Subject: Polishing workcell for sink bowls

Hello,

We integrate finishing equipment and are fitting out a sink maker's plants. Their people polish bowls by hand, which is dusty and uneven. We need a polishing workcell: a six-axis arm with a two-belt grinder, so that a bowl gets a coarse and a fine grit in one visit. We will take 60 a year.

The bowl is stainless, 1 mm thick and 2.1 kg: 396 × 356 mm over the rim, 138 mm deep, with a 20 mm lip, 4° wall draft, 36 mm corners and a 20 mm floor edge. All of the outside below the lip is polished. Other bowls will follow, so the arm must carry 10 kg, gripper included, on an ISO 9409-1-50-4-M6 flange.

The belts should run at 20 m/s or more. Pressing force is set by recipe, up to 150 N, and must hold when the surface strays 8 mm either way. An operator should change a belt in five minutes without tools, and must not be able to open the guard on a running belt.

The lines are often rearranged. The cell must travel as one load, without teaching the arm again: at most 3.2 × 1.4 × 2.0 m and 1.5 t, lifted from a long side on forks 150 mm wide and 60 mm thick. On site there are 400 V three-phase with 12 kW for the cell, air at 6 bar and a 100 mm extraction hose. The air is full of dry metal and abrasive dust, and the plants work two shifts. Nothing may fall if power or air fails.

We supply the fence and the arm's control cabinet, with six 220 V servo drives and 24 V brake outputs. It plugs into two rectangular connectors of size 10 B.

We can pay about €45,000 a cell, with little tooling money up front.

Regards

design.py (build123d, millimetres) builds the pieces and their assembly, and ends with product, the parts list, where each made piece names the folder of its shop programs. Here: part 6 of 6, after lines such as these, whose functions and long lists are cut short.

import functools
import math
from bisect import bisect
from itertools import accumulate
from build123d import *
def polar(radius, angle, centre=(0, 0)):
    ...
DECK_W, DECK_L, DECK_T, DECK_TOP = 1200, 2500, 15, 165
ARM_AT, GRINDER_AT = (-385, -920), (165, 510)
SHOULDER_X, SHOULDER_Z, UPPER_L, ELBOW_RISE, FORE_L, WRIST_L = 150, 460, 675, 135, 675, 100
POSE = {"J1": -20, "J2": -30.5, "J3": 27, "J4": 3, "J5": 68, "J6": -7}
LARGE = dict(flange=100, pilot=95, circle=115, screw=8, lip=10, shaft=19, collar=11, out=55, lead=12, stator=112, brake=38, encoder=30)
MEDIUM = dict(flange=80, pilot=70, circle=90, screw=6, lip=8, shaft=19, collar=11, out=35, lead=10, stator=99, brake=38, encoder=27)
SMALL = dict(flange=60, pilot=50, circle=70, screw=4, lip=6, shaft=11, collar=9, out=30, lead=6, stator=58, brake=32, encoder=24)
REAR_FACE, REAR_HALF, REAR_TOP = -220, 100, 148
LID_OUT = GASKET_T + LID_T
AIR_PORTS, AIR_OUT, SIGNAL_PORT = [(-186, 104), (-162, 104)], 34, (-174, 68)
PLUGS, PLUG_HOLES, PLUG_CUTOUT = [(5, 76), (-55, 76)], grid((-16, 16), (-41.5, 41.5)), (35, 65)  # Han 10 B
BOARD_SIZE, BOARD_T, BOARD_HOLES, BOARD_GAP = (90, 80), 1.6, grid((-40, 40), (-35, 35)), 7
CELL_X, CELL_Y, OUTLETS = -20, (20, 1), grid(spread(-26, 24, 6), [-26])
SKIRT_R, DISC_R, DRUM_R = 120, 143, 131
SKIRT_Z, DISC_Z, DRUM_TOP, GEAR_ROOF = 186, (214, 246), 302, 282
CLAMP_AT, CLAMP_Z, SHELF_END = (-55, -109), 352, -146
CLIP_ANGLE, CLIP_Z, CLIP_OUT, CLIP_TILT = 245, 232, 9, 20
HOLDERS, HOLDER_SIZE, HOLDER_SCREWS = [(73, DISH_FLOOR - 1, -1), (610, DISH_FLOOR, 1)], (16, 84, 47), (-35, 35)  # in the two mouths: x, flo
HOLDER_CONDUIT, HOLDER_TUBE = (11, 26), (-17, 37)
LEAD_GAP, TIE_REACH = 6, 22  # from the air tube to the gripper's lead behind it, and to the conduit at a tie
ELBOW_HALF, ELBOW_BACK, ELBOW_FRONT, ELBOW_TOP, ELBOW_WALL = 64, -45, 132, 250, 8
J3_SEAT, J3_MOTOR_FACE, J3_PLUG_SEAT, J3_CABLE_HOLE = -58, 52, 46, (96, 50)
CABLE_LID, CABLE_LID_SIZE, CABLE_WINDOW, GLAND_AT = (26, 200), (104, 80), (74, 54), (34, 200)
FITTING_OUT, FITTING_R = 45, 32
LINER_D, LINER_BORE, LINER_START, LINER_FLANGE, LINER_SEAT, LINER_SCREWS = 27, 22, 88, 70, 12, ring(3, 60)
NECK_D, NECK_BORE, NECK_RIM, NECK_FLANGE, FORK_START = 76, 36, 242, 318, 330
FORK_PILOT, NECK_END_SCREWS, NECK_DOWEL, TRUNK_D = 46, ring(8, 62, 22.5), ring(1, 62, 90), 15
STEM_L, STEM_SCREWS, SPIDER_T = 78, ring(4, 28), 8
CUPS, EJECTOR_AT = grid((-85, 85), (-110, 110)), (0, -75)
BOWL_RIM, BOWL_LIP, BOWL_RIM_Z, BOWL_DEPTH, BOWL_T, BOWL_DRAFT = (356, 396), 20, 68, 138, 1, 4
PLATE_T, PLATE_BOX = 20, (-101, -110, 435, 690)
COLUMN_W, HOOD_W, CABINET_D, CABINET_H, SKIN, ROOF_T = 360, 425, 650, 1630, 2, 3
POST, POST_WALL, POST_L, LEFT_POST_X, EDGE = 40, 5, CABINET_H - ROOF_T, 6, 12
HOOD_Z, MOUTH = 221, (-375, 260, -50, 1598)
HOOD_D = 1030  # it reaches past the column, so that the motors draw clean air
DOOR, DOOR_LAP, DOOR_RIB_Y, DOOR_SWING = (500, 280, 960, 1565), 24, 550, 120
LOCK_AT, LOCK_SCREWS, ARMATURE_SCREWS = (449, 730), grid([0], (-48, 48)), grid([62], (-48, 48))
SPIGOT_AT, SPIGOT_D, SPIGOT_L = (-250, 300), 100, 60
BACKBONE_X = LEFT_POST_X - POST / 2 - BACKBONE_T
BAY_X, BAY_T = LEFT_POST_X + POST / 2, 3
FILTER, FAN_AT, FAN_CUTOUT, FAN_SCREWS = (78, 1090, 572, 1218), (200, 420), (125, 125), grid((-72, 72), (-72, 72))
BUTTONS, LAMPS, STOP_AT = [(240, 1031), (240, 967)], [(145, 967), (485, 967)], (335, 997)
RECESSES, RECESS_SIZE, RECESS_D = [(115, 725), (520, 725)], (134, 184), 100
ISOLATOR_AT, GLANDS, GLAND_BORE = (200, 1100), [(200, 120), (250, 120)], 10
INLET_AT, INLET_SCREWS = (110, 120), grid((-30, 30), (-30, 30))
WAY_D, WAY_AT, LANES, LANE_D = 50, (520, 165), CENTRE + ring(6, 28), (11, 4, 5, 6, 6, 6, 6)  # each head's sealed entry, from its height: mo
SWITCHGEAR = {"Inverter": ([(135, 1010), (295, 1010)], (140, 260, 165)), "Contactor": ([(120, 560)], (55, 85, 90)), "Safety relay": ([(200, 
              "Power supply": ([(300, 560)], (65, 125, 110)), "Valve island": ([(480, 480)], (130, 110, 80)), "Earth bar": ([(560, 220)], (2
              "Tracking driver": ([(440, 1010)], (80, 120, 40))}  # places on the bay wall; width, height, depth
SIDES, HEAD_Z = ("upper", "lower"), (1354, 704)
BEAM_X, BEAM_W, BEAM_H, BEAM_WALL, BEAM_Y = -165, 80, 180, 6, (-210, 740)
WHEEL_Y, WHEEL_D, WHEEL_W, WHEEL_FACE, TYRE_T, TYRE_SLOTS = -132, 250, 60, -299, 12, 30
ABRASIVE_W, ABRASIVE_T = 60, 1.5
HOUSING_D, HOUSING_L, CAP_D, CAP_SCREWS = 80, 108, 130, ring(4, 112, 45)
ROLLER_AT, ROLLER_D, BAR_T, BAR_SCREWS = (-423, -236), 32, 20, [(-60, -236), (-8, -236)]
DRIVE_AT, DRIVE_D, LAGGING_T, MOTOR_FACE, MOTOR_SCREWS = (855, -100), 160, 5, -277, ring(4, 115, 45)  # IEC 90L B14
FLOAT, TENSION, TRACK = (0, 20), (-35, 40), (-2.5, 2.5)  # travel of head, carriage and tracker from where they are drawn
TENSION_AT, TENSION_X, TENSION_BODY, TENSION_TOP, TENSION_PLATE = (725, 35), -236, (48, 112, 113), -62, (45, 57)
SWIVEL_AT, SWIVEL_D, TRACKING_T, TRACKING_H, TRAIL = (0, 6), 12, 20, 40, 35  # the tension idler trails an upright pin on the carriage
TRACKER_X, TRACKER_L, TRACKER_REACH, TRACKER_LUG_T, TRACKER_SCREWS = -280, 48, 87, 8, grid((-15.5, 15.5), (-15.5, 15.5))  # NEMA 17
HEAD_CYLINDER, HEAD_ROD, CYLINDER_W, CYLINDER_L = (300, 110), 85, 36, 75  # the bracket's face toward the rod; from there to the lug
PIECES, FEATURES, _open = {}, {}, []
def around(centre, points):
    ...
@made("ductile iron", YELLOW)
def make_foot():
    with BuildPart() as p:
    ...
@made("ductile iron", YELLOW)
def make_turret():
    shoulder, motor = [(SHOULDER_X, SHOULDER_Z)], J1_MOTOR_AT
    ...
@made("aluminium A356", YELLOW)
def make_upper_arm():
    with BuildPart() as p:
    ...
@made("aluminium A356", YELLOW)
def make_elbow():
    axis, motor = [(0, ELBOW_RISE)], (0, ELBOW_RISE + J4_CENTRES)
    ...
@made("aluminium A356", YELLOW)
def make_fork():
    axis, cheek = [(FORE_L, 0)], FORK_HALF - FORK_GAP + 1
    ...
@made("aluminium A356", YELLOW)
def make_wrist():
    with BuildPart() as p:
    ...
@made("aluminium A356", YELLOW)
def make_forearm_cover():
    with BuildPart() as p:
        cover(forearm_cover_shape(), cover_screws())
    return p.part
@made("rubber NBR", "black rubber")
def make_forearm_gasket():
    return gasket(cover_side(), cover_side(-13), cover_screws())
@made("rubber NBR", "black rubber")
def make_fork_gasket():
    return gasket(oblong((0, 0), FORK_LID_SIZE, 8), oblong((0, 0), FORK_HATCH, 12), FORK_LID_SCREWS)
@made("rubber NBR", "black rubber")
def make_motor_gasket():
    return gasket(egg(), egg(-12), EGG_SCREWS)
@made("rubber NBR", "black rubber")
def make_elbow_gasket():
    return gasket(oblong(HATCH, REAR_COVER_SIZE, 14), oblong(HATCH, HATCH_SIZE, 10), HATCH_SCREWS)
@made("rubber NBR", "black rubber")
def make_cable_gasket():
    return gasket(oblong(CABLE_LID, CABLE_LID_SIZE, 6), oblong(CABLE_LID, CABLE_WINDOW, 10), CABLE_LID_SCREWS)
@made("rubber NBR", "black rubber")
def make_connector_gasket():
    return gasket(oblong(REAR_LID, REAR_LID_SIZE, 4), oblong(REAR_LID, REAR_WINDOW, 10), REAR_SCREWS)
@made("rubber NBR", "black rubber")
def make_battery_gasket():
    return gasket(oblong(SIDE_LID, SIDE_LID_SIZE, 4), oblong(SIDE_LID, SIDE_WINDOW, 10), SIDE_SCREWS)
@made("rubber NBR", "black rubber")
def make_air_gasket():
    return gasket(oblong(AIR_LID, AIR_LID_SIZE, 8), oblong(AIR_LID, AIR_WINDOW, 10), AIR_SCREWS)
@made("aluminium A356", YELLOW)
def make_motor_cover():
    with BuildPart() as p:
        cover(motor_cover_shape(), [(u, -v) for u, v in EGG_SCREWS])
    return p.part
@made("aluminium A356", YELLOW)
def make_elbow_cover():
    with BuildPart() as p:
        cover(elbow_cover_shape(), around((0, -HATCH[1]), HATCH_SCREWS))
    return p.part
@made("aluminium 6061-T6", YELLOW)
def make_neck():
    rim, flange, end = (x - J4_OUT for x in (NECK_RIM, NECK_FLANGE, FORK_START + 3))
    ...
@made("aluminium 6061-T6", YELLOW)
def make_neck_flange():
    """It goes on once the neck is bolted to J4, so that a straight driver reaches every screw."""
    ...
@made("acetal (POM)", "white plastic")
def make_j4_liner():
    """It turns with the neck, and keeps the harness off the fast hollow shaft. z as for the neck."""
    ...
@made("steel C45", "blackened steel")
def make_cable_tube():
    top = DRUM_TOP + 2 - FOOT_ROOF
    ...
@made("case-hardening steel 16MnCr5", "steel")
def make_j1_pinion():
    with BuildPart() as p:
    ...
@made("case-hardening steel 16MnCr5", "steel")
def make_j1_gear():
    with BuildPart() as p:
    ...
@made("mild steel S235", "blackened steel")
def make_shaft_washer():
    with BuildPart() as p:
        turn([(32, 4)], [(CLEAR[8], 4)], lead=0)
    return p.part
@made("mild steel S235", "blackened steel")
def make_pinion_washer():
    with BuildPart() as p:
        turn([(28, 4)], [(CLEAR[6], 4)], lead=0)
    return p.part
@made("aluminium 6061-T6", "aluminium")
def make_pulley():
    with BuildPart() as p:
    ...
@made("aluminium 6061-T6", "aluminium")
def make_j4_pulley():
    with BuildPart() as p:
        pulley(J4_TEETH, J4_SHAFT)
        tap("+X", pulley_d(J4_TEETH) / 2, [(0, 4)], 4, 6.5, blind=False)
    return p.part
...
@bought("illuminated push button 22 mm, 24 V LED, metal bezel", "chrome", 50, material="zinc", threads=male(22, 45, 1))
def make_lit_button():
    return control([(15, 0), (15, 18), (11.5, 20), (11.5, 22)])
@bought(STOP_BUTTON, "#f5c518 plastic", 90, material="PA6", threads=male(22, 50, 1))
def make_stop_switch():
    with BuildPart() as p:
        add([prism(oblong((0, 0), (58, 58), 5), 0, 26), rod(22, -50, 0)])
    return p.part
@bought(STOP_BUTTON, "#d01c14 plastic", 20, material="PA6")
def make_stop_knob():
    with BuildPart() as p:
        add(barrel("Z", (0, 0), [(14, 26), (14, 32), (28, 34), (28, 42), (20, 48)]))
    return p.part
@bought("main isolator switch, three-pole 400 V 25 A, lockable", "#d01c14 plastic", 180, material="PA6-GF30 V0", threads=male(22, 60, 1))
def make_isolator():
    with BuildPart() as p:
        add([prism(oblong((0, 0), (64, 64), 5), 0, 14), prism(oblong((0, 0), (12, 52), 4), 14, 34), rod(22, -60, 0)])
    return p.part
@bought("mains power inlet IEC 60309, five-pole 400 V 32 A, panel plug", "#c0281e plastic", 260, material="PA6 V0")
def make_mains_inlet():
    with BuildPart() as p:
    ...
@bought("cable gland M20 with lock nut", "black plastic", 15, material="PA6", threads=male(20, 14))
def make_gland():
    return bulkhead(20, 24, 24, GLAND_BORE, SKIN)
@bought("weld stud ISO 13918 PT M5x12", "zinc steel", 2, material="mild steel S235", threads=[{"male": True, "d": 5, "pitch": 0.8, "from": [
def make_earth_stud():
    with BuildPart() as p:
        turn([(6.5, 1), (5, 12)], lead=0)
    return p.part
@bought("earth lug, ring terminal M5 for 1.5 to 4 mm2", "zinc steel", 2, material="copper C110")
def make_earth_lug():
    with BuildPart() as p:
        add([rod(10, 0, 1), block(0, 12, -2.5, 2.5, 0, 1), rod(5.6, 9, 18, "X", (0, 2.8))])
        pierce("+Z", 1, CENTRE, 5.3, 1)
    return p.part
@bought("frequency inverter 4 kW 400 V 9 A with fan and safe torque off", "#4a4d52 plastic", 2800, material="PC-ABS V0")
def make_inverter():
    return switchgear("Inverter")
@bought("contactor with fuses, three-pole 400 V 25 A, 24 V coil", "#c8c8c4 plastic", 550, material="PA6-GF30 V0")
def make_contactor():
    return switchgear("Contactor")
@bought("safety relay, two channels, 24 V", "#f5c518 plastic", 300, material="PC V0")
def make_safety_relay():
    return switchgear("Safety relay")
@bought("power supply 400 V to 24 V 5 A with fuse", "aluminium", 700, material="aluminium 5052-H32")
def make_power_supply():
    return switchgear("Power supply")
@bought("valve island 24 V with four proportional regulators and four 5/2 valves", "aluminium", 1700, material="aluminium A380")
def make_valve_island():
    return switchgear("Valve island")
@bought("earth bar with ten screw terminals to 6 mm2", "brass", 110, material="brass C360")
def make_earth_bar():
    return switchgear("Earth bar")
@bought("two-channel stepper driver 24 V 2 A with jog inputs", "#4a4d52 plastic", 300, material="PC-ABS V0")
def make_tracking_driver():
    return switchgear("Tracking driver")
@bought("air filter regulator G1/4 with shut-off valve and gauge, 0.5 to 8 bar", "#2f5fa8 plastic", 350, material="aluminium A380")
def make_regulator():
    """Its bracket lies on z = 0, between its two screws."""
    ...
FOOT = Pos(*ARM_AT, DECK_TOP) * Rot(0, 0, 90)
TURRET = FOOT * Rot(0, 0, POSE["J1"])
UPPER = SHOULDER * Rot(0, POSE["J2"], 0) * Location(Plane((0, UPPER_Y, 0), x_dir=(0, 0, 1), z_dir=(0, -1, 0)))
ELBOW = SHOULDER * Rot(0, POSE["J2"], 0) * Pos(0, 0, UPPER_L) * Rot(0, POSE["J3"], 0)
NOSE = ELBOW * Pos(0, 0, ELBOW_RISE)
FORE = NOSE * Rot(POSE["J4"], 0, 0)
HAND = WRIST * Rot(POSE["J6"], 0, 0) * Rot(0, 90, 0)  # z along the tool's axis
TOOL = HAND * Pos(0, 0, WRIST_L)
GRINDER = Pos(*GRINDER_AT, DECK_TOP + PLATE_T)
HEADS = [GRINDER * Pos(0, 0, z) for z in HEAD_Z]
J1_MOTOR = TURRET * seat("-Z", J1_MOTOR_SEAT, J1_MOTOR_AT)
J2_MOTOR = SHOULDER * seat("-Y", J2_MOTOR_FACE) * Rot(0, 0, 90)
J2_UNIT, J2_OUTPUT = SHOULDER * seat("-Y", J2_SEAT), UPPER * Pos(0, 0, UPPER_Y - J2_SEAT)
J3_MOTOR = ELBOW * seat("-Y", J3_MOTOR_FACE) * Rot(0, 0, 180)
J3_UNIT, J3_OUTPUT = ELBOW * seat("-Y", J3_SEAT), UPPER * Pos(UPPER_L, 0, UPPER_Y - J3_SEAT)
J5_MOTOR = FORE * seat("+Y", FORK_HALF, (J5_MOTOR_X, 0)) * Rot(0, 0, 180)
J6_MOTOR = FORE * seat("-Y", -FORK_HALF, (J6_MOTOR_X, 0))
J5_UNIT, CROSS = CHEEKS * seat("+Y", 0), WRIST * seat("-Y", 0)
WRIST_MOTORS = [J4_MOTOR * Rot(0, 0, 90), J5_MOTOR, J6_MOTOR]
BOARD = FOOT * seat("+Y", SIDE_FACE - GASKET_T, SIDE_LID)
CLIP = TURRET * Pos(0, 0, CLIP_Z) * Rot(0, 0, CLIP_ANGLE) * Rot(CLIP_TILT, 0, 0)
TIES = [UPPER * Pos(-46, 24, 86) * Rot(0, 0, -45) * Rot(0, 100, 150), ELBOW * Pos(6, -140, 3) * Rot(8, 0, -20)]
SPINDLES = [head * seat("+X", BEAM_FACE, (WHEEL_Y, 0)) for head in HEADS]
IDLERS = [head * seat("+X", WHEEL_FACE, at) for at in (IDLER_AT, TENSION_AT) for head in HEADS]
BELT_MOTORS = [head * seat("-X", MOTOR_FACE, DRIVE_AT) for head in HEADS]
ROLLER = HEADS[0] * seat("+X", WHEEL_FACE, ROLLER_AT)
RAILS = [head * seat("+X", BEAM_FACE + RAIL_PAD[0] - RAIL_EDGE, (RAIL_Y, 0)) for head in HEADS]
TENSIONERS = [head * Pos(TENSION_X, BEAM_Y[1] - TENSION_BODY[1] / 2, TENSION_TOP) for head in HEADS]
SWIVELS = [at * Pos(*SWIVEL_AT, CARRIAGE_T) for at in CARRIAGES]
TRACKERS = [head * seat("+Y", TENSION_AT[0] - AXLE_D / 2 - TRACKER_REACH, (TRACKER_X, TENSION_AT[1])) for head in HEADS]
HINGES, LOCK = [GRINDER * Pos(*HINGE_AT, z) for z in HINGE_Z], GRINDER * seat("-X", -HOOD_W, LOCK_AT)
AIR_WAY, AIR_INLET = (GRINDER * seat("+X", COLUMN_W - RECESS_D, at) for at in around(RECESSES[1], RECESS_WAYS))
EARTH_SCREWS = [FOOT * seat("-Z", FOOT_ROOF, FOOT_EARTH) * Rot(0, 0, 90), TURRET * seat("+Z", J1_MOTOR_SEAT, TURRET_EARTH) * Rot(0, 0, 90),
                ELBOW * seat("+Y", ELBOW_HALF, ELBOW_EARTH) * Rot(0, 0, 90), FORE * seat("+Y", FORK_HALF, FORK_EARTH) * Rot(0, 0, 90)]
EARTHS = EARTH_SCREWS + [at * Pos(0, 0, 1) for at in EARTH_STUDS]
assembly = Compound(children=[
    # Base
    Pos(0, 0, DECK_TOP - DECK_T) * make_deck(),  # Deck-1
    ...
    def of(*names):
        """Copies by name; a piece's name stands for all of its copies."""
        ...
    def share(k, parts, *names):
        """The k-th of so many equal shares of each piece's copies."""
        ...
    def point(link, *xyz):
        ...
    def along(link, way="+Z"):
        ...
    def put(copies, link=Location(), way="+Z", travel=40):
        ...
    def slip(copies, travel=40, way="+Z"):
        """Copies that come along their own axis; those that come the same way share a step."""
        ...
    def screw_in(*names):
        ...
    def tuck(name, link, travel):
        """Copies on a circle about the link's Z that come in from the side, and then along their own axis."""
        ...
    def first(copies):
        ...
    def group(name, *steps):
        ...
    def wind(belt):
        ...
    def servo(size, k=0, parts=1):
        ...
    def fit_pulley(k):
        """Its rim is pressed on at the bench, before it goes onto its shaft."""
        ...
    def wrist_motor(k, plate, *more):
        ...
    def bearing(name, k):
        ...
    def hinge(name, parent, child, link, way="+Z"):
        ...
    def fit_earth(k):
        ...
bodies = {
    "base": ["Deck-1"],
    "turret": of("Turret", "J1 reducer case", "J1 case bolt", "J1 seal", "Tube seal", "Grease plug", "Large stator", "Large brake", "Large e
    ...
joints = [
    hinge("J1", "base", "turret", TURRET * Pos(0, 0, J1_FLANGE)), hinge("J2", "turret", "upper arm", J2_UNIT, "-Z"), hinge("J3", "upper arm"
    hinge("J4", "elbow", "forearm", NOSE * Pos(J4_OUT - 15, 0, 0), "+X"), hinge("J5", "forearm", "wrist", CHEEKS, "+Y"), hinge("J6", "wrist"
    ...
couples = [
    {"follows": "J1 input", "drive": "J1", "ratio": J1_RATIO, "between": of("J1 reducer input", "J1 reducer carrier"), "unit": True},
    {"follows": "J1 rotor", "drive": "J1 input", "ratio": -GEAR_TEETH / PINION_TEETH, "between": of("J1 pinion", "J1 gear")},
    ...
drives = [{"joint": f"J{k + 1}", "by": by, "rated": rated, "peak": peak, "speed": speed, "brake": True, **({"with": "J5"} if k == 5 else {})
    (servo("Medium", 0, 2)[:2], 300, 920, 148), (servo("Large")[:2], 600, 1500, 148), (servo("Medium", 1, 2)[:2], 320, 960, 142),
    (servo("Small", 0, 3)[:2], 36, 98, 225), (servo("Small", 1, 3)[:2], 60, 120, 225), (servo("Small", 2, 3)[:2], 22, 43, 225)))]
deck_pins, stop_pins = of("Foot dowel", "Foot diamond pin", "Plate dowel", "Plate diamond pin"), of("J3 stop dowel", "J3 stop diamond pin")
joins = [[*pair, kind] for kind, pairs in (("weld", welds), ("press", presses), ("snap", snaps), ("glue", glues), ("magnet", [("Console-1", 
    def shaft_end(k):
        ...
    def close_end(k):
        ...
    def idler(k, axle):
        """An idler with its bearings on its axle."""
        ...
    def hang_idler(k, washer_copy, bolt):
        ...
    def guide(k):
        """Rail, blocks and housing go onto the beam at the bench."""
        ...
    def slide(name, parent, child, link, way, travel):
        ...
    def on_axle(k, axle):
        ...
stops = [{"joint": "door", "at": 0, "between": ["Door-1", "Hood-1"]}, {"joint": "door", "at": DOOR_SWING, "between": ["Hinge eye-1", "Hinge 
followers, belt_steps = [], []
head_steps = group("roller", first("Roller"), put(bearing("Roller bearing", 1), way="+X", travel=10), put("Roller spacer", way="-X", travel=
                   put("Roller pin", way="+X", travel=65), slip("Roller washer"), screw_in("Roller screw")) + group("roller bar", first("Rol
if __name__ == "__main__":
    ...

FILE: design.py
    for k, side in enumerate(SIDES):
        n, belt, own = k + 1, f"{side.capitalize()} belt-1", functools.partial(share, k, 2)
        bodies |= {
            f"{side} head": own("Beam", "Beam cap", "Beam lug", "Idler arm", "Axle washer", "Axle bolt", "Float piston", "Rod screw", "Spindle housing", "Spindle cap", "Cap screw", "Spindle bearing outer",
                                "Rail pad", "Guide rail", "Rail screw", "Motor bracket", "Belt motor", "Belt motor bolt", "Tension cylinder", "Tensioner screw") + on_axle(k, f"Idler axle-{n}")
                            + [belt] + of("Roller bar", "Roller block", "Bar screw", "Roller pin", "Roller bearing inner", "Roller spacer", "Roller washer", "Roller screw") * (k == 0),
            f"{side} wheel": own("Contact wheel", "Tyre", "Wheel key", "Wheel collar", "Spindle", "Spindle bearing inner", "Spindle spacer") + shaft_end(k) + shaft_end(2 + k),
            f"{side} idler": share(k, 4, "Idler", "Idler bearing outer"),
            f"{side} carriage": own("Carriage", "Carriage lug", "Carriage screw", "Tension piston", "Swivel pin", "Tracker", "Tracker screw"),
            f"{side} tracker": own("Tracker rod"),
            f"{side} swivel": own("Tracking plate", "Tracking washer", "Tracking bolt") + on_axle(2 + k, f"Tension axle-{n}"),
            f"{side} tension idler": share(2 + k, 4, "Idler", "Idler bearing outer"),
            f"{side} drive": own("Belt motor rotor", "Drive wheel", "Lagging") + shaft_end(8 + k),
        }
        joints += [slide(f"{side} float", "base", f"{side} head", RAILS[k] * Pos(0, 0, 11), "+X", FLOAT), slide(f"{side} tension", f"{side} head", f"{side} carriage", TENSIONERS[k], "+Z", TENSION),
                   slide(f"{side} tracker", f"{side} carriage", f"{side} tracker", TRACKERS[k], "+Z", TRACK),
                   hinge(f"{side} swivel", f"{side} carriage", f"{side} swivel", SWIVELS[k] * Pos(0, 0, TRACKING_H / 2)) | {"range": [-4, 4]},
                   hinge(f"{side} drive", f"{side} head", f"{side} drive", BELT_MOTORS[k], "-Z"), hinge(f"{side} wheel", f"{side} head", f"{side} wheel", SPINDLES[k] * Pos(0, 0, -HOUSING_L / 2)),
                   hinge(f"{side} idler", f"{side} head", f"{side} idler", IDLERS[k] * Pos(0, 0, -WHEEL_W / 2)),
                   hinge(f"{side} tension idler", f"{side} swivel", f"{side} tension idler", IDLERS[2 + k] * Pos(0, 0, -WHEEL_W / 2))]
        followers += [{"joint": f"{side} swivel", "between": own("Tension axle", "Tracker rod"), "toward": 1}]  # the belt's pull holds the axle on the rod, with 120 N
        couples += [{"follows": f"{side} {name}", "drive": f"{side} drive", "between": [wheel, f"Lagging-{n}"], "belt": belt}
                    for name, wheel in (("wheel", f"Tyre-{n}"), ("idler", f"Idler-{n}"), ("tension idler", f"Idler-{n + 2}"))]
        drives += [{"joint": f"{side} drive", "by": own("Belt motor", "Belt motor rotor"), "rated": 9.9, "peak": 22, "speed": 17280}]
        for name, unit, travel, rated, peak, speed in (("float", own("Float cylinder", "Float piston"), FLOAT, 170, 188, 200), ("tension", own("Tension cylinder", "Tension piston"), TENSION, 430, 480, 200),
                                                       ("tracker", own("Tracker", "Tracker rod"), TRACK, 200, 220, 5)):
            drives += [{"joint": f"{side} {name}", "by": unit, "rated": rated, "peak": peak, "speed": speed}]
            meet = [own("Guide rail") + [c] for c in own("Float buffer")] if name == "float" else [unit[::-1]] * 2
            stops += [{"joint": f"{side} {name}", "at": end, "between": pair} for end, pair in zip(travel, meet)]
        head_steps += (
            idler(k, f"Idler axle-{n}") + idler(2 + k, f"Tension axle-{n}")
            + group(f"{side} spindle", first(own("Spindle")), put(bearing("Spindle bearing", 2 * k + 1), way="+X", travel=110), put(own("Spindle spacer"), way="+X", travel=95),
                    put(own("Spindle housing"), way="+X", travel=110), put(bearing("Spindle bearing", 2 * k + 2), way="+X", travel=20), close_end(k))
            + group(f"{side} wheel", first(own("Contact wheel")), put(own("Tyre"), way="-X", travel=65)) + group(f"{side} drive wheel", first(own("Drive wheel")), put(own("Lagging"), way="-X", travel=65))
            + group(f"{side} carriage", first(own("Carriage")), put(own("Carriage lug"), way="-Y"), put(own("Tracker", "Tracker rod"), way="-Y", travel=90), screw_in(own("Tracker screw")))
            + group(f"{side} swivel", first(own("Tracking plate")), hang_idler(2 + k, f"Tracking washer-{n}", f"Tracking bolt-{n}"))
            + group(f"{side} head", first(own("Beam")), put(own("Beam cap"), way="-Y"), put(own("Beam lug")), put(own("Idler arm"), way="-X"), put(own("Rail pad"), way="+X"), put(own("Motor bracket"), way="+Y"),
                    guide(k), put(f"@{side} spindle", way="+X", travel=210), put(own("Spindle cap"), way="+X"), screw_in(own("Cap screw")),
                    put(own("Wheel collar"), way="-X", travel=50), slip(own("Wheel key"), 10), put(f"@{side} wheel", way="-X", travel=45), close_end(2 + k), hang_idler(k, f"Axle washer-{n}", f"Axle bolt-{n}"),
                    put(own("Tension cylinder", "Tension piston"), way="-Y"), screw_in(own("Tensioner screw")), put(f"@{side} carriage"), screw_in(own("Carriage screw")),
                    put(f"@{side} swivel"), slip(own("Swivel pin"), 60), (put("@roller bar", way="-X") + put("@roller", way="-X") + screw_in("Bar screw")) * (k == 0))
            + put(f"@{side} head", way="-Y", travel=950) + slip(own("Guide washer"), 10) + screw_in(own("Guide bolt"), own("Rod screw")))
        belt_steps += put(own("Belt motor", "Belt motor rotor"), way="+X", travel=700) + screw_in(own("Belt motor bolt")) + put(f"@{side} drive wheel", way="-X", travel=200) + close_end(8 + k) + wind(belt)
    bodies |= {"roller": of("Roller", "Roller bearing outer"), "door": of("Door", "Door rib", "Door handle", "Hinge eye", "Lock armature", "Door screw", "Door nut")}
    joints += [hinge("roller", "upper head", "roller", ROLLER * Pos(0, 0, -WHEEL_W / 2)), hinge("door", "base", "door", HINGES[1], "-Z") | {"range": [0, DOOR_SWING], "lifts_off": True, "holds_by": "hand"}]
    couples.append({"follows": "roller", "drive": "upper drive", "between": ["Roller-1", "Lagging-1"], "belt": "Upper belt-1"})

    forearm_steps = (
        group("cross shaft", first("Cross shaft"), put(bearing("Cross bearing", 1), CROSS, travel=65), put("Cross sleeve", CROSS, travel=60))
        + group("wrist hub", first("Wrist hub"), put(bearing("Cheek bearing", 1), CROSS, "-Z"), put("Hub ring", CROSS, "-Z", 12), put("@cross shaft", CROSS, "-Z", 65), put(bearing("Cross bearing", 2), CROSS),
                put("Mitre gear-1", CROSS, "-Z", 20), screw_in("Mitre set screw-1"), put("Cross spacer", CROSS), put("Cross seal", CROSS), slip("Cross key", 5), fit_pulley(5))
        + group("J6 unit", first(of("J6 circular spline", "J6 flexspline", "J6 wave generator")), put("Mitre gear-2", HAND, "-Z", 20), screw_in("Mitre set screw-2"))
        + wrist_motor(1, "Wrist motor plate-1") + wrist_motor(2, "Wrist motor plate-2")
        # The wrist's dowels are pressed in at the bench and slide into the strain-wave units, so no press bears on these.
        + group("wrist", first("Wrist"), slip("J5 dowel", 30), screw_in("Wrist plug")) + group("tool flange", first("Tool flange"), slip("J6 dowel", 10), slip("Flange dowel"))
        + group("forearm", first("Fork"), put("@wrist", FORE, "+X", 130), slip("J5 seal", 5), put(of("J5 circular spline", "J5 flexspline", "J5 wave generator"), J5_UNIT, travel=45), screw_in("J5 bolt"), slip("J5 output screw", 90),
                put("@wrist hub", CROSS, travel=55), screw_in("Hub screw"), slip("J6 seal", 5), put("@J6 unit", HAND, travel=60), screw_in("J6 screw"), put("@tool flange", HAND), screw_in("Flange screw"), fit_pulley(4),
                put("@J5 motor", J5_MOTOR, travel=120), put("@J6 motor", J6_MOTOR, travel=120), screw_in("Motor plate screw"), wind("J5 belt"), wind("J6 belt"),
                fit_earth(3), slip("Forearm gasket"), slip("Forearm cover"), screw_in("Forearm cover screw")))
    elbow_steps = (
        wrist_motor(0, "J4 motor plate-1", wind("J4 belt")) + group("J3 motor", first(servo("Medium", 1, 2)), slip("J3 reducer input"), slip("Draw bolt-2", 105))
        + group("J4 unit", first(of("J4 circular spline", "J4 flexspline", "J4 wave generator")), slip("J4 dowel", 10),
                group("J4 pulley", first("J4 pulley"), slip("J4 pulley rim", 5)), put("@J4 pulley", NOSE, "-X"), screw_in("J4 set screw"))
        + group("neck", first("Neck"), put("J4 liner", FORE, "-X"), screw_in("Liner screw"), slip("Harness grip", 20), slip("Neck dowel", 20))
        + group("cable lid", first("Cable lid"), slip("Conduit fitting"), slip("Conduit nut"))
        + group("elbow", first("Elbow"), put("J3 seal", J3_UNIT), put(of("J3 reducer case", "J3 reducer carrier"), J3_UNIT, travel=45), screw_in("J3 case bolt"), slip("Output dowel-2", 15),
                screw_in("J3 grease plug"), fit_earth(2), slip("Medium motor seal-2", 20, "-Z"), put("@J3 motor", J3_MOTOR, "-Z", 140), screw_in("J3 motor bolt"),
                put("@J4 unit", NOSE, "+X", 125), screw_in("J4 bolt"), put("@J4 motor", NOSE, "-X", 170), slip("J4 plate washer"), screw_in("J4 plate screw"),
                put("@neck", FORE, "+X", 130), screw_in("Neck bolt"), put("Neck flange", FORE, "+X"), screw_in("Neck flange screw"), put("Tube bracket", ELBOW, "-Y"), screw_in("Bracket screw", "Boss screw"),
                slip(stop_pins, 15), put("J3 stop", ELBOW, "-Z"), screw_in("J3 stop screw"), slip(of("Horn buffer", "Ring buffer-2")), screw_in("J3 stop pin", "Ring screw-2"),
                put("Cable gasket", ELBOW, "-Y"), put("@cable lid", ELBOW, "-Y"), screw_in("Cable lid screw"), put("Motor gasket", ELBOW, "+Y", 175), slip("Motor cover", 175), screw_in("Motor cover screw"),
                put("Elbow gasket", ELBOW, "-X"), slip("Elbow cover"), screw_in("Elbow cover screw")))
    arm_steps = (
        group("J1 motor", first(servo("Medium", 0, 2)), put("J1 pinion", way="-Z", travel=50), slip("Pinion washer"), slip("Pinion lock washer"), screw_in("Pinion screw"))
        + group("J2 motor", first(servo("Large")), slip("J2 reducer input", 50), slip("Draw bolt-1", 55))
        + group("connector plate", first("Connector plate"), slip("Base connector"), screw_in("Connector screw"))
        + group("battery lid", first("Battery lid"), slip("Board spacer"), slip("Battery board"), screw_in("Board screw"))
        + group("air lid", first("Air lid"), slip("Air fitting"), slip("Air nut"), slip("Air cock"), slip("Signal socket"), slip("Socket nut"))
        + group("gripper", first("Gripper plate"), slip("Vacuum cup"), slip("Cup nut"), slip("Ejector"), screw_in("Ejector screw"), slip("Nest post", 125), slip("Bowl nest", 45), slip("Nest washer"), screw_in("Nest screw"))
        + forearm_steps + elbow_steps
        + group("turret", first("Turret"), put("Tube seal", way="-Z", travel=110), screw_in("Grease plug"), fit_earth(1), put("Zero tab", TURRET, "-X"), screw_in("Zero tab screw"), slip("Tube clip", way="+X"))
        + group("foot", first("Foot"), put("Foot ring"), fit_earth(0), put("J1 stop"), screw_in("Stop screw"), slip("J1 pad", 20), put("Zero plate"), screw_in("Zero plate screw"))
        + group("cable tube", first("Cable tube"), put("Tube ring", travel=140))
        + group("arm", first(of("J1 reducer case", "J1 reducer carrier", "J1 reducer input")), slip("J1 dowel", 15), put("J1 gear"), screw_in("Gear screw"), put("J1 seal"), put("@turret", travel=100),
                screw_in("J1 case bolt"), put("@foot", way="-Z"), screw_in("J1 carrier bolt"), put("@cable tube", way="-Z", travel=310), screw_in("Tube screw"), put("Tube bush", travel=15),
                put("Medium motor seal-1", travel=20), put("@J1 motor", travel=70), screw_in("J1 motor bolt"), put("J1 dog", TURRET, "+X"), screw_in("Dog screw"),
                put("Conduit clamp"), screw_in("Clamp screw"), slip("J2 buffer"), screw_in("Buffer screw"), slip("Ring buffer-1"), screw_in("Ring screw-1"),
                put("J2 seal", J2_UNIT), put(of("J2 reducer case", "J2 reducer carrier"), J2_UNIT, travel=80), screw_in("J2 case bolt"), slip("Output dowel-1", 15),
                slip("Large motor seal", 5, "-Z"), put("@J2 motor", J2_MOTOR, "-Z", 100), screw_in("Large motor bolt"), put("Upper arm", UPPER), slip("J2 output washer", 10), screw_in("J2 output bolt"),
                put("@elbow", UPPER, "-Z"), slip("J3 output washer", 10), screw_in("J3 output bolt"), slip("Conduit holder", 70), screw_in("Holder screw"),
                put("@forearm", FORE, "+X"), screw_in("Fork bolt"), slip("Fork gasket"), slip("Fork lid"), screw_in("Fork lid screw"),
                put("Connector gasket", FOOT, "-X"), put("@connector plate", FOOT, "-X"), put("Battery gasket", FOOT, "-Y"), put("@battery lid", FOOT, "-Y"),
                put("Air gasket", FOOT, "+Y"), put("@air lid", FOOT, "+Y"), screw_in("Lid screw"), [{"put": of("Cable tie"), "in_place": "tied"}],
                put("Gripper stem", TOOL), screw_in("Stem bolt"), put("@gripper", TOOL), screw_in("Gripper screw")))
    grinder_steps = (
        group("door", first("Door"), slip("Door nut", 5), put("Door rib", way="+X"), slip("Door handle"), put("Hinge eye", way="-X"))
        + group("hopper", first("Hopper rim-1"), put("Hopper rim-2", way="-X"), put("Funnel", way="-Z")) + group("front panel", first("Front panel"), fit_earth(5))
        + group("console", first("Console"), fit_earth(8), slip("Push button", 50), slip("Lit button", 50), put(of("Stop switch", "Stop knob"), way="+X", travel=55), slip("Button nut", 55), put("Vent filter", way="-X"))
        + group("side panel", first("Side panel"), put("Recess", way="-X"), slip("Console nut", 5), slip("Regulator nut", 5), fit_earth(7), slip("Air grommet", 110), slip("Air coupling", 115), slip("Coupling nut", 15),
                slip("Regulator", 110), screw_in("Regulator screw"))
        + group("rear panel", first("Rear panel"), slip(of("Inlet nut", "Fan nut"), 5), fit_earth(6), slip("Isolator", 65), slip("Isolator nut", 65), slip("Gland"), slip("Gland nut"),
                slip("Mains inlet"), screw_in("Inlet screw"), slip("Filter fan", 65), screw_in("Fan screw"))
        + group("hood", first("Hood"), slip("Hood nut", 5), put("Hinge pin", way="-X"))
        + group("bay wall", first("Bay wall"), slip("Switchgear nut", 5), slip("Bay grommet", 15), slip(of(*SWITCHGEAR)), screw_in("Switchgear screw"))
        + group("grinder", first("Foot plate"), put(of("Left post", "Right post")), put(of("Side rail-1", "Side rail-2"), travel=60), put("Sill", travel=60), put(of("Side rail-3", "Side rail-4"), travel=60),
                put("Backbone", way="-X"), put("Guide foot", way="-X"), put("Cylinder bracket", way="-X"), fit_earth(10), put("Hood floor", way="-X"), put("Roof"), put("@hood", way="-X", travel=440), slip("Spigot"),
                fit_earth(4), fit_earth(9), slip("Backbone grommet", 20), [{"put": share(k, 2, "Float cylinder", "Float piston"), "path": [[0, 400, 0], [-HOOD_W, 0, 0]]} for k in (0, 1)],
                slip("Cylinder washer", 10), screw_in("Cylinder screw"), head_steps, [{"put": ["@bay wall"], "path": [[20, 0, 0], [0, 0, EDGE + 6], [0, -CABINET_D - 50, 0]]}], screw_in("Bay screw"),
                put("@front panel", way="-Y"), put("@rear panel", way="+Y", travel=500), slip("Face screw", 500), belt_steps, put("@side panel", way="+X", travel=120), screw_in("Side screw"),
                put("@console", way="+X", travel=60), screw_in("Console screw"), put("@hopper", way="-Y", travel=300), screw_in("Hopper screw"),
                [{"put": ["@door"], "turn": {"at": point(HINGES[1], 0, 0, 0), "axis": [0, 0, -1], "angle": 90}, "from": [0, 0, 1], "travel": 35}],
                slip("Guard lock"), screw_in("Lock screw"), slip("Lock armature"), screw_in("Door screw")))
    order = (
        first(of("Side flange-1", "Side flange-2")) + put(share(0, 2, "Cross flange")) + put("Cross web") + put(share(1, 2, "Cross flange")) + put("Side web-1", way="-X") + put("Side web-2", way="+X")
        + put(of("Side flange-3", "Side flange-4")) + put("Deck") + slip(deck_pins) + grinder_steps + put("@grinder") + slip("Plate washer") + screw_in("Plate bolt")
        + arm_steps + put("@arm") + tuck("Foot washer", FOOT, 10) + tuck("Foot bolt", FOOT, 41) + put("Bowl", TOOL, travel=140))

    def at(body, link, *stations):
        """Stations of a cable on one body: x, y, z in the link's frame and, where it is set, the way that it runs."""
        return [(body, Vector(point(link, *s[:3])), Vector(along(link, s[3])) if s[3:] else None) for s in stations]

    def cable(d, finish, *legs):
        stations, through = sum(legs, []), []
        for k, (body, here, way) in enumerate(stations):
            before, after = (stations[min(max(k + s, 0), len(stations) - 1)][1] for s in (-1, 1))
            way = way or sum((v.normalized() for v in (here - before, after - here) if v.length), Vector()).normalized()
            through.append([body, list(here), [round(v, 4) for v in way]])
        return [{"d": d, "finish": finish, "through": through}]

    def leads(body, motor, size, *legs):
        """Power, brake and encoder leads: they run together, and then each to its socket."""
        half, brake = size["flange"] / 2, -size["stator"] - 16
        sockets = ((size["lead"], half * 7 / 6, 4 + half / 4 - size["stator"]), (4, half + 5, brake), (5, 0.76 * half + 7, -size["stator"] - size["brake"] - 11))
        return [c for d, out, z in sockets for c in cable(d, CORD, *legs, at(body, motor, (-out, 0, z, "+X")))]

    def lug_of(body, k):
        return at(body, EARTHS[k], (18, 0, 3.4, "-X"))

    # Supply of the arm: its controller and the fence round the cell stand apart and are left out; the harness ends at the two base connectors.
    #   220 V three-phase from six servo drives, connector 1, power trunk: J2 10 A (30 A peak) on the 40 A poles and 4 x 4 mm2; J1 and J3 5.5 A (16 A) on the 16 A poles and 4 x 2.5 mm2;
    #   J4 to J6 1.6 A (5 A) on the 10 A poles and 4 x 0.75 mm2.
    #   The drives fuse these leads. An earth core of the trunk ends on a screw in each of foot, turret, elbow and fork.
    #   24 V 3 A from the drives' brake outputs, connector 2, signal trunk: a pair to each of the six brakes, which close when it is off.
    #   5 V 1 A and RS-485 from the drives' encoder inputs, connector 2, signal trunk: a screened lead to each encoder; 3.4 V from the battery board keeps the turn counts.
    #   Air at 6 bar: through the cock, the air lid and the clear tube to the ejector, whose vacuum goes to the four cups.
    #   24 V 0.2 A from the controller's tool outputs and input, connector 2, signal socket, gripper lead: the ejector's suction valve takes a bowl, its blow-off valve lets it go,
    #   and its vacuum switch stops the arm when the vacuum falls under 0.5 bar. If air or power fails, the check valve keeps the bowl only until the vacuum has leaked away.
    # Supply of the grinder:
    #   400 V three-phase 20 A on 5 x 4 mm2: mains inlet, isolator, fused contactor, two inverters (9 A each), a belt motor each (6.3 A).
    #   The earth core goes to the earth bar, and a lead from there to a stud on the frame and on each panel of the column.
    #   24 V 5 A from the power supply behind the isolator: safety relay, contactor coil, valve island, buttons, reed switches, filter fan (0.5 A), guard lock (0.5 A), tracking driver (2 A).
    #   The stop button's two contacts and, through gland 2, the guard lock's two outputs go to the safety relay. That drops the contactor and the inverters' torque enable and,
    #   by the control cable in gland 1, the arm's drives. The lock lets the door go only once both belts stand.
    #   The lit buttons start, and stop and reset, by the relay's terminals and the inverters' inputs; the controller sets the valve island by a branch of the control cable.
    #   Each black button jogs one tracker through the tracking driver, so a belt is tracked while it runs and the door is shut.
    #   When a belt breaks, its tension cylinder runs out to the reed switch, which trips the inverter.
    #   Air at 6 bar: coupling, regulator, valve island, two tubes to each float and tension cylinder.
    CORD, EARTH_CORE, BLUE, CLEAR_TUBE = "black rubber", "#9cb92c plastic", "#2f7fd0 plastic", "#e6e2dc plastic"
    foot, turret, upper, elbow, fore, tool, cabinet = (functools.partial(at, *pair) for pair in (
        ("base", FOOT), ("turret", TURRET), ("upper arm", UPPER), ("elbow", ELBOW), ("forearm", FORE), ("tool", TOOL), ("base", GRINDER)))
    plug_x, tie, clamp = REAR_FACE - LID_OUT + 14, turret((0, 0, DRUM_TOP + 16, "+Z")), turret((CLAMP_AT[0] - 22, CLAMP_AT[1], CLAMP_Z, "+X"))
    sleeve_end, bend_y = turret((-122, CLAMP_AT[1], CLAMP_Z, "+X")), -ELBOW_HALF - LID_OUT - FITTING_OUT
    gland = elbow((GLAND_AT[0], bend_y - FITTING_R, GLAND_AT[1] - FITTING_R, "+Z"), (GLAND_AT[0], bend_y, GLAND_AT[1], "+Y"), (GLAND_AT[0], -ELBOW_HALF - LID_OUT - 8, GLAND_AT[1], "+Y"))
    to_j3 = elbow((44, -44, 168), (92, -30, 110), (J3_CABLE_HOLE[0], 20, J3_CABLE_HOLE[1] + 3), (J3_CABLE_HOLE[0], ELBOW_HALF + 6, J3_CABLE_HOLE[1], "+Y"))
    fork_mouth, lid_y = fore((FORK_START, 0, 0, "+X")), REAR_HALF - 12

    def holder(k, y, z):
        x, floor, side = HOLDERS[k]
        return x, side * y, floor + z, "+X"

    def tied(k, x=0, y=0):
        return at(("upper arm", "elbow")[k], TIES[k], (x, y, 0, "+Z"))

    def to_tool(gap):
        """The way of the air tube, and of the lead that runs a gap beside it. A loop lies by the foot for J1's turn"""
        y, z = HOLDER_TUBE
        return (foot((-60, 186 + gap, 44, "+X"), (90, 186 + gap, 40, "+X"), (140, 182 + gap, 86, "+Z"), (90, 178 + gap, 132, "-X"), (-100, 178 + gap, 140), (-180, 158, 156 - gap), (-208, 104, 180 - gap), (-206, 20, 202 - gap))
                + turret((-140, -94, 210 - gap)) + at("turret", CLIP, (DISC_R + CLIP_OUT, 0, -gap, "+Y")) + turret((40, -184, 296 - gap))
                + upper((-74, 84, 118 - gap)) + tied(0, TIE_REACH, gap) + upper(holder(0, y, z - gap), (300, 25, 56 - gap, "+X"), (440, 4 - gap, 70), holder(1, y, z - gap))
                + tied(1, TIE_REACH, gap) + elbow((50, -156 + gap, 92), (92, -128 + gap, 160 - gap), (149, -88, 155 - gap), (216, -76, 150 - gap))
                + fore((298, -90, -7 - gap), (354, -108, -46 - gap), (421, -90, -111 - gap), (486, -60, -152 - gap))
                + tool((125, -10, 36 + gap), (58, 28, 34 + gap), (-5, 48, 28 + gap), (-50, 8, 16 + gap), (-26 - gap, -44, 16 + gap)))

    cables = (

        cable(20, CORD, foot((plug_x, *PLUGS[0], "+X"), (-76, 8, PLUGS[0][1], "+X"), (-6, 9, 146, "+Z")), turret((-5, 8, 250, "+Z")), tie)
        + cable(16, CORD, foot((plug_x, *PLUGS[1], "+X"), (-60, -18, 76), (6, -9, 146, "+Z")), turret((5, -8, 250, "+Z")), tie)
        + [c for x, y in OUTLETS for c in cable(3, CORD, at("base", BOARD, (x + 1.25, y, BOARD_GAP + BOARD_T + 1, "+Z"), (x, y, 45, "+Z")), foot((-90, -68, 96), (plug_x, PLUGS[1][0], 96, "-X")))]
        + cable(6, CORD, foot((SIGNAL_PORT[0], lid_y, SIGNAL_PORT[1] + 7, "-Y"), (-170, 0, 50), (-178, -34, 48), (plug_x, PLUGS[1][0], 50, "-X")))
        + cable(4, EARTH_CORE, foot((plug_x, -4, 90, "+X"), (-140, -22, 92), (-102, -46, 128)), lug_of("base", 0))
        + leads("turret", J1_MOTOR, MEDIUM, tie, turret((-26, 14, 372), (-58, 54, 404)))
        + leads("turret", J2_MOTOR, LARGE, tie, turret((42, 22, 345), (104, 24, 335), (140, 82, 338)))
        + cable(4, EARTH_CORE, tie, turret((-16, 20, 352), (-28, 66, 346), (-4, 98, 316)), lug_of("turret", 1))
        # To the elbow: loose leads in a soft sleeve for J1's turn, then a conduit that bows freely past J2 and J3, between clamp, holders and fitting.
        + cable(30, "#b4aca4 plastic", tie, turret((-22, -4, 398), (-92, -24, 440), (-165, -58, 420), (-172, -98, 372)), sleeve_end) + cable(20, CORD, sleeve_end, clamp)
        + cable(34, "black plastic", clamp, turret((CLAMP_AT[0] + 24, CLAMP_AT[1], CLAMP_Z, "+X"), (43, -124, 335), (104, -156, 332)),
                upper((-72, 56, 92)), tied(0), upper(holder(0, *HOLDER_CONDUIT), (340, 0, 45, "+X"), holder(1, *HOLDER_CONDUIT)), tied(1), gland[:1])
        + leads("elbow", J3_MOTOR, MEDIUM, gland, to_j3, elbow((96, 116, 24)))
        + cable(3, EARTH_CORE, gland, to_j3, elbow((92, 92, 28), (72, 80, 8)), lug_of("elbow", 2))
        + leads("elbow", WRIST_MOTORS[0], SMALL, gland, elbow((26, -48, 168, "-Z"), (18, -26, 136, "+Y")))
        + cable(TRUNK_D, CORD, gland, elbow((30, -43, 168, "-Z"), (48, -14, ELBOW_RISE), (LINER_START - 4, 0, ELBOW_RISE, "+X")), fore((NECK_FLANGE - 4, 0, 0, "+X")), fork_mouth)
        + leads("forearm", J6_MOTOR, SMALL, fork_mouth)
        + leads("forearm", J5_MOTOR, SMALL, fork_mouth, fore((352, 0, -8), (384, 0, -38), (420, 0, -45, "+X"), (548, -12, -45, "+X"), (571, -14, -23, "+Z")))
        + cable(3, EARTH_CORE, fork_mouth, fore((356, 12, -12), (382, 30, -27), (394, 52, -28, "+Y"), (380, 68, -20)), lug_of("forearm", 3))
        # Air and signals for the gripper
        + cable(8, BLUE, foot((AIR_PORTS[1][0], lid_y + 4, AIR_PORTS[1][1], "-Y"), (-142, 30, 104, "-Y"), (-172, 0, 104, "-X"), (-202, 30, 104, "+Y"), (AIR_PORTS[0][0], lid_y + 4, AIR_PORTS[0][1], "+Y")))
        + cable(8, CLEAR_TUBE, foot((AIR_PORTS[0][0], REAR_HALF + 36, AIR_PORTS[0][1], "+Y"), (-176, 176, 82)), to_tool(0), tool((0, EJECTOR_AT[1] + 19, STEM_L - 26, "+Z")))
        + cable(4, "#b4aca4 plastic", foot((SIGNAL_PORT[0], REAR_HALF + 20, SIGNAL_PORT[1] + 5, "+Y"), (-150, 176, 56)), to_tool(LEAD_GAP), tool((-LEAD_GAP - 1, EJECTOR_AT[1] + 19, STEM_L - 30, "+Z")))
        + [c for x, y in CUPS for c in cable(6, BLUE, tool((x / 14, EJECTOR_AT[1] - 8 + y / 14, STEM_L - 26, "-Z"), (0.6 * x, (EJECTOR_AT[1] + y) / 2, 14), (x, y, STEM_L + SPIDER_T - 30, "+Z")))])

    def terminal(name, side, k=0, out=0.5, across=0):
        """A station on the top (1) or bottom (-1) of a unit on the bay wall."""
        places, (_, high, deep) = SWITCHGEAR[name]
        return BAY_X + BAY_T + out * deep, places[k][0] + across, places[k][1] + side * high / 2

    glands = [cabinet((x, CABINET_D + 24, z, "-Y"), (x, CABINET_D - 30, z, "-Y")) for x, z in GLANDS]
    inlet, split = cabinet((INLET_AT[0], CABINET_D - 25, INLET_AT[1], "-Y")), cabinet((140, 540, 210, "+Z"))
    bar_x, (bar_y, bar_z) = BAY_X + BAY_T + SWITCHGEAR["Earth bar"][1][2], SWITCHGEAR["Earth bar"][0][0]
    switch_y, relay_top, console_x = CABINET_D - 60, terminal("Safety relay", 1, out=0.8), COLUMN_W + SKIN - 45
    cables += (
        cable(12, CORD, inlet, split, cabinet((ISOLATOR_AT[0], 530, ISOLATOR_AT[1] - 65, "+Z"), (ISOLATOR_AT[0], switch_y, ISOLATOR_AT[1] - 5, "+Y")))
        + cable(4, EARTH_CORE, split, cabinet((110, 548, 262), (bar_x, bar_y, bar_z + 25, "-X")))
        + [c for k, way in enumerate(([(140, 430, 40), (110, 530, 150)], [(130, 60, 150), (120, 380, 160)], [(210, 615, 235), (120, 580, 215)], [(300, 420, 170), (140, 520, 200)],
                                      [(310, 476, 1010), (230, 420, 800), (150, 500, 380)]))
           for c in cable(4, EARTH_CORE, cabinet((bar_x, bar_y, bar_z + 10 * k - 25, "+X"), *way[::-1]), lug_of("base", len(EARTH_SCREWS) + k))]
        + [c for name, d in (("Contactor", 12), ("Power supply", 7)) for c in cable(d, CORD, cabinet(
            (ISOLATOR_AT[0], switch_y, ISOLATOR_AT[1] + 5, "-Y"), (205, 440, 1000), (190, 390, 800), (*terminal(name, 1, out=0.3), "-Z")))]
        + cable(6, CORD, cabinet((*terminal("Power supply", -1), "-Z"), (84, 250, 455, "-Y"), (*terminal("Safety relay", -1), "+Z")))
        + cable(5, CORD, cabinet((*terminal("Safety relay", -1, out=0.3), "-Z"), (66, 160, 476, "-Y"), (*terminal("Contactor", -1), "+Z")))
        + cable(6, CORD, cabinet((*terminal("Power supply", -1, out=0.3), "-Z"), (62, 370, 385, "+Y"), (*terminal("Valve island", -1, across=-50), "+Z")))
        + cable(6, CORD, cabinet((GLANDS[0][0], CABINET_D - 12, GLANDS[0][1], "-Y")), glands[0][1:], cabinet((180, 500, 160), (125, 445, 300), (*terminal("Valve island", -1, out=0.85, across=-50), "+Z")))
        + cable(GLAND_BORE, CORD, glands[0], cabinet((190, 400, 160), (130, 220, 400), (*terminal("Safety relay", -1, out=0.8), "+Z")))
        + cable(GLAND_BORE, CORD, at("base", LOCK, (0, 40, 15, "+Y")), cabinet((-HOOD_W - 15, LOCK_AT[0], HOOD_Z + 20, "-Z"), (-350, 520, HOOD_Z - 40), (20, 760, 150), (190, 770, 125)), glands[1],
                cabinet((220, 400, 170), (120, 240, 400), (*terminal("Safety relay", -1, out=0.65, across=12), "+Z")))
        + cable(4, EARTH_CORE, at("base", EARTHS[9], (18, 0, 3.4, "+X")), cabinet((-92, 52, 150), (-72, 34, 45)), lug_of("base", 10))
        + cable(5, CORD, cabinet((*terminal("Power supply", -1, out=0.8), "-Z"), (150, 420, 380), (FAN_AT[0] - 52, CABINET_D - 60, FAN_AT[1] - 52, "+Y")))
        + cable(5, CORD, cabinet((*terminal("Power supply", 1, across=20), "+Z"), (*terminal("Tracking driver", -1, across=-25), "+Z")))
        + [c for place in LAMPS + [STOP_AT] for c in cable(5, CORD, cabinet((*relay_top, "+Z"), (225, 260, 820), (260, *place), (console_x - 5 * (place == STOP_AT), *place, "+X")))]
        + [c for y, z in BUTTONS for c in cable(5, CORD, cabinet((*terminal("Tracking driver", 0, out=1)[:2], z, "+X"), (220, 390, z), (265, y + 30, z), (console_x, y, z, "+X")))]
        + cable(8, BLUE, at("base", AIR_INLET, (0, 8, 74, "+Y")), cabinet((320, 568, 730), (310, RECESSES[1][0] + 18, 755, "-Y")))
        + cable(8, BLUE, cabinet((310, RECESSES[1][0] - 18, 755, "-Y"), (310, 470, 730), (300, 472, 690)), at("base", AIR_WAY, (0, 0, 4, "-Z"), (0, 0, -6, "-Z")),
                cabinet((130, 470, 630), (*terminal("Valve island", 1, out=0.8, across=-40), "-Z"))))
    for k, (side, z) in enumerate(zip(SIDES, HEAD_Z)):
        j, end = 1 - k, (1, -1)[k]
        fixed, head = (functools.partial(at, body, HEADS[k]) for body in ("base", f"{side} head"))
        lanes = [fixed((BAY_X + BAY_T + 6, *lane, "-X"), (BACKBONE_X - 6, *lane, "-X")) for lane in around(WAY_AT, LANES)]
        from_inverter = [(140, WAY_AT[0] - 60, z + 100)] if k == 0 else [(150, 220, 810), (130, WAY_AT[0] - 60, 850)]
        tensioner_face = BEAM_Y[1] - TENSION_BODY[1]
        top_port, reed, low_port = (head((BEAM_X, WAY_AT[0] + s, 150), (TENSION_X, 540 + s, 20, "-Z"), (TENSION_X, tensioner_face, TENSION_TOP - TENSION_BODY[2] / 2 + 4 * s, "+Y")) for s in (10, 0, -10))
        float_ports = [fixed((-80, 440 + d / 4, 140), (BEAM_X + CYLINDER_W / 2, HEAD_CYLINDER[0] + d, HEAD_CYLINDER[1], "-X")) for d in (22, 64)]
        cables += (
            cable(10, CORD, cabinet((*terminal("Contactor", 1, out=0.8, across=20 * j - 10), "+Z"), (*terminal("Inverter", -1, j, 0.3), "+Z")))
            + cable(5, CORD, cabinet((*relay_top, "+Z"), (*terminal("Inverter", -1, j, 0.5, -40), "+Z")))
            + cable(LANE_D[0], CORD, cabinet((*terminal("Inverter", end, j, 0.75), (0, 0, end)), *from_inverter), lanes[0], fixed((-84, 590, 180)),
                    head((-60, 710, 70), (-45, DRIVE_AT[0] - 42, DRIVE_AT[1] + 110, "+Y")))
            + cable(LANE_D[1], CORD, cabinet((*terminal("Inverter", end, j, 0.9), (0, 0, end)), *from_inverter), lanes[1], reed)
            + cable(LANE_D[2], CORD, cabinet((*terminal("Tracking driver", end, across=25), (0, 0, end)), (74, 500, z + 165 - 30 * end)), lanes[2], head((-210, 500, 160), (-268, 520, 80)),
                    at(f"{side} carriage", TRACKERS[k], (0, 0, -TRACKER_L, "+Z"))))
        for n, port in enumerate(float_ports + [low_port, top_port]):
            island = terminal("Valve island", 1, out=0.8 - 0.3 * k, across=10 * n + 20)
            cables += cable(LANE_D[3 + n], BLUE, cabinet((*island, "+Z"), (*island[:2], z + 100, "+Z")), lanes[3 + n], port)

    def present(head, slope, down, gap, spin):
        """Joint moves that lay the bowl's floor on a belt: slope is the belt's lean, down the way from the wheel along it, gap the way off it."""
        normal, tangent = Vector(0, *polar(1, 180 - slope)), Vector(0, *polar(1, 270 - slope))
        contact = Vector(point(head, WHEEL_FACE - WHEEL_W / 2, WHEEL_Y, 0)) + normal * (WHEEL_D / 2 + ABRASIVE_T + gap) + tangent * down
        x, y, z = (FOOT.inverse() * Pos(contact + normal * (WRIST_L + BOWL_RIM_Z + BOWL_DEPTH))).position
        out, up, fore_l = math.hypot(x, y) - SHOULDER_X, z - SHOULDER_Z, math.hypot(FORE_L, ELBOW_RISE)
        corner = lambda a, b, opposite: math.degrees(math.acos((a * a + b * b - opposite * opposite) / (2 * a * b)))
        j1, j2 = math.degrees(math.atan2(y, x)), math.degrees(math.atan2(out, up)) - corner(UPPER_L, math.hypot(out, up), fore_l)
        j3 = 90 + math.degrees(math.atan2(ELBOW_RISE, FORE_L)) - corner(UPPER_L, fore_l, math.hypot(out, up))
        x, y, z = along((FOOT * Rot(0, 0, j1) * Rot(0, j2 + j3, 0)).inverse(), tuple(-normal))
        j4 = math.degrees(math.atan(-y / z))
        j5 = math.degrees(math.atan2(-z / math.cos(math.radians(j4)), x))
        return {name: round(angle - POSE[name], 2) for name, angle in zip(POSE, (j1, j2, j3, j4, j5, spin - j4))}

    span, give, at_rest = math.dist((WHEEL_Y, 0), ROLLER_AT), FLOAT[1] / 2, {"lower float": 0}
    slope = math.degrees(math.acos((WHEEL_D - ROLLER_D) / 2 / span) - math.atan2(-ROLLER_AT[1], WHEEL_Y - ROLLER_AT[0]))
    moves = [(present(HEADS[0], slope, 150, 70, 0), 1.2), (present(HEADS[0], slope, 150, 0.5, 0), 0.4), (present(HEADS[0], slope, 110, 0.5, 0), 0.5), (present(HEADS[0], slope, 260, 340, 0), 0.6),
             (present(HEADS[1], 0, -420, 440, 0), 0.5), (present(HEADS[1], 0, 0, 300, 0), 0.5), (present(HEADS[1], 0, 0, 0.5, -90) | at_rest, 0.6), (present(HEADS[1], 0, 0, 0.5 - give, -90) | {"lower float": give}, 0.2),
             (present(HEADS[1], 0, 0, 0.5 - give, 90), 0.9), (present(HEADS[1], 0, 0, 220, 60) | at_rest, 0.5), (dict.fromkeys(POSE, 0), 1)]
    show = [{"move": move | dict.fromkeys(("upper drive", "lower drive"), round(900 * end)), "seconds": seconds} for (move, seconds), end in zip(moves, accumulate(s for _, s in moves))]

    product = {
        "name": "Six-axis arm polishing cell", "yearly": 60, "pieces": PIECES, "bodies": bodies, "joins": joins, "joints": joints, "stops": stops, "couples": couples, "followers": followers, "drives": drives,
        "tools": [{"on": "Tool flange-1", "at": point(TOOL, 0, 0, 0), "payload_kg": 10}], "cables": cables, "order": order, "show": show,
        "spec": {"grams": 1150000, "volts": 400, "watts": 12000, "size": [None, DECK_L / 2 + GRINDER_AT[1] + HOOD_D + SPIGOT_L, DECK_TOP + PLATE_T + CABINET_H],
                 "mates": [["Tool flange-1", "PCD 50"]], "loads": [{"on": "Tyre-2", "newtons": 165, "way": [0, 1, 0]}]},
    }
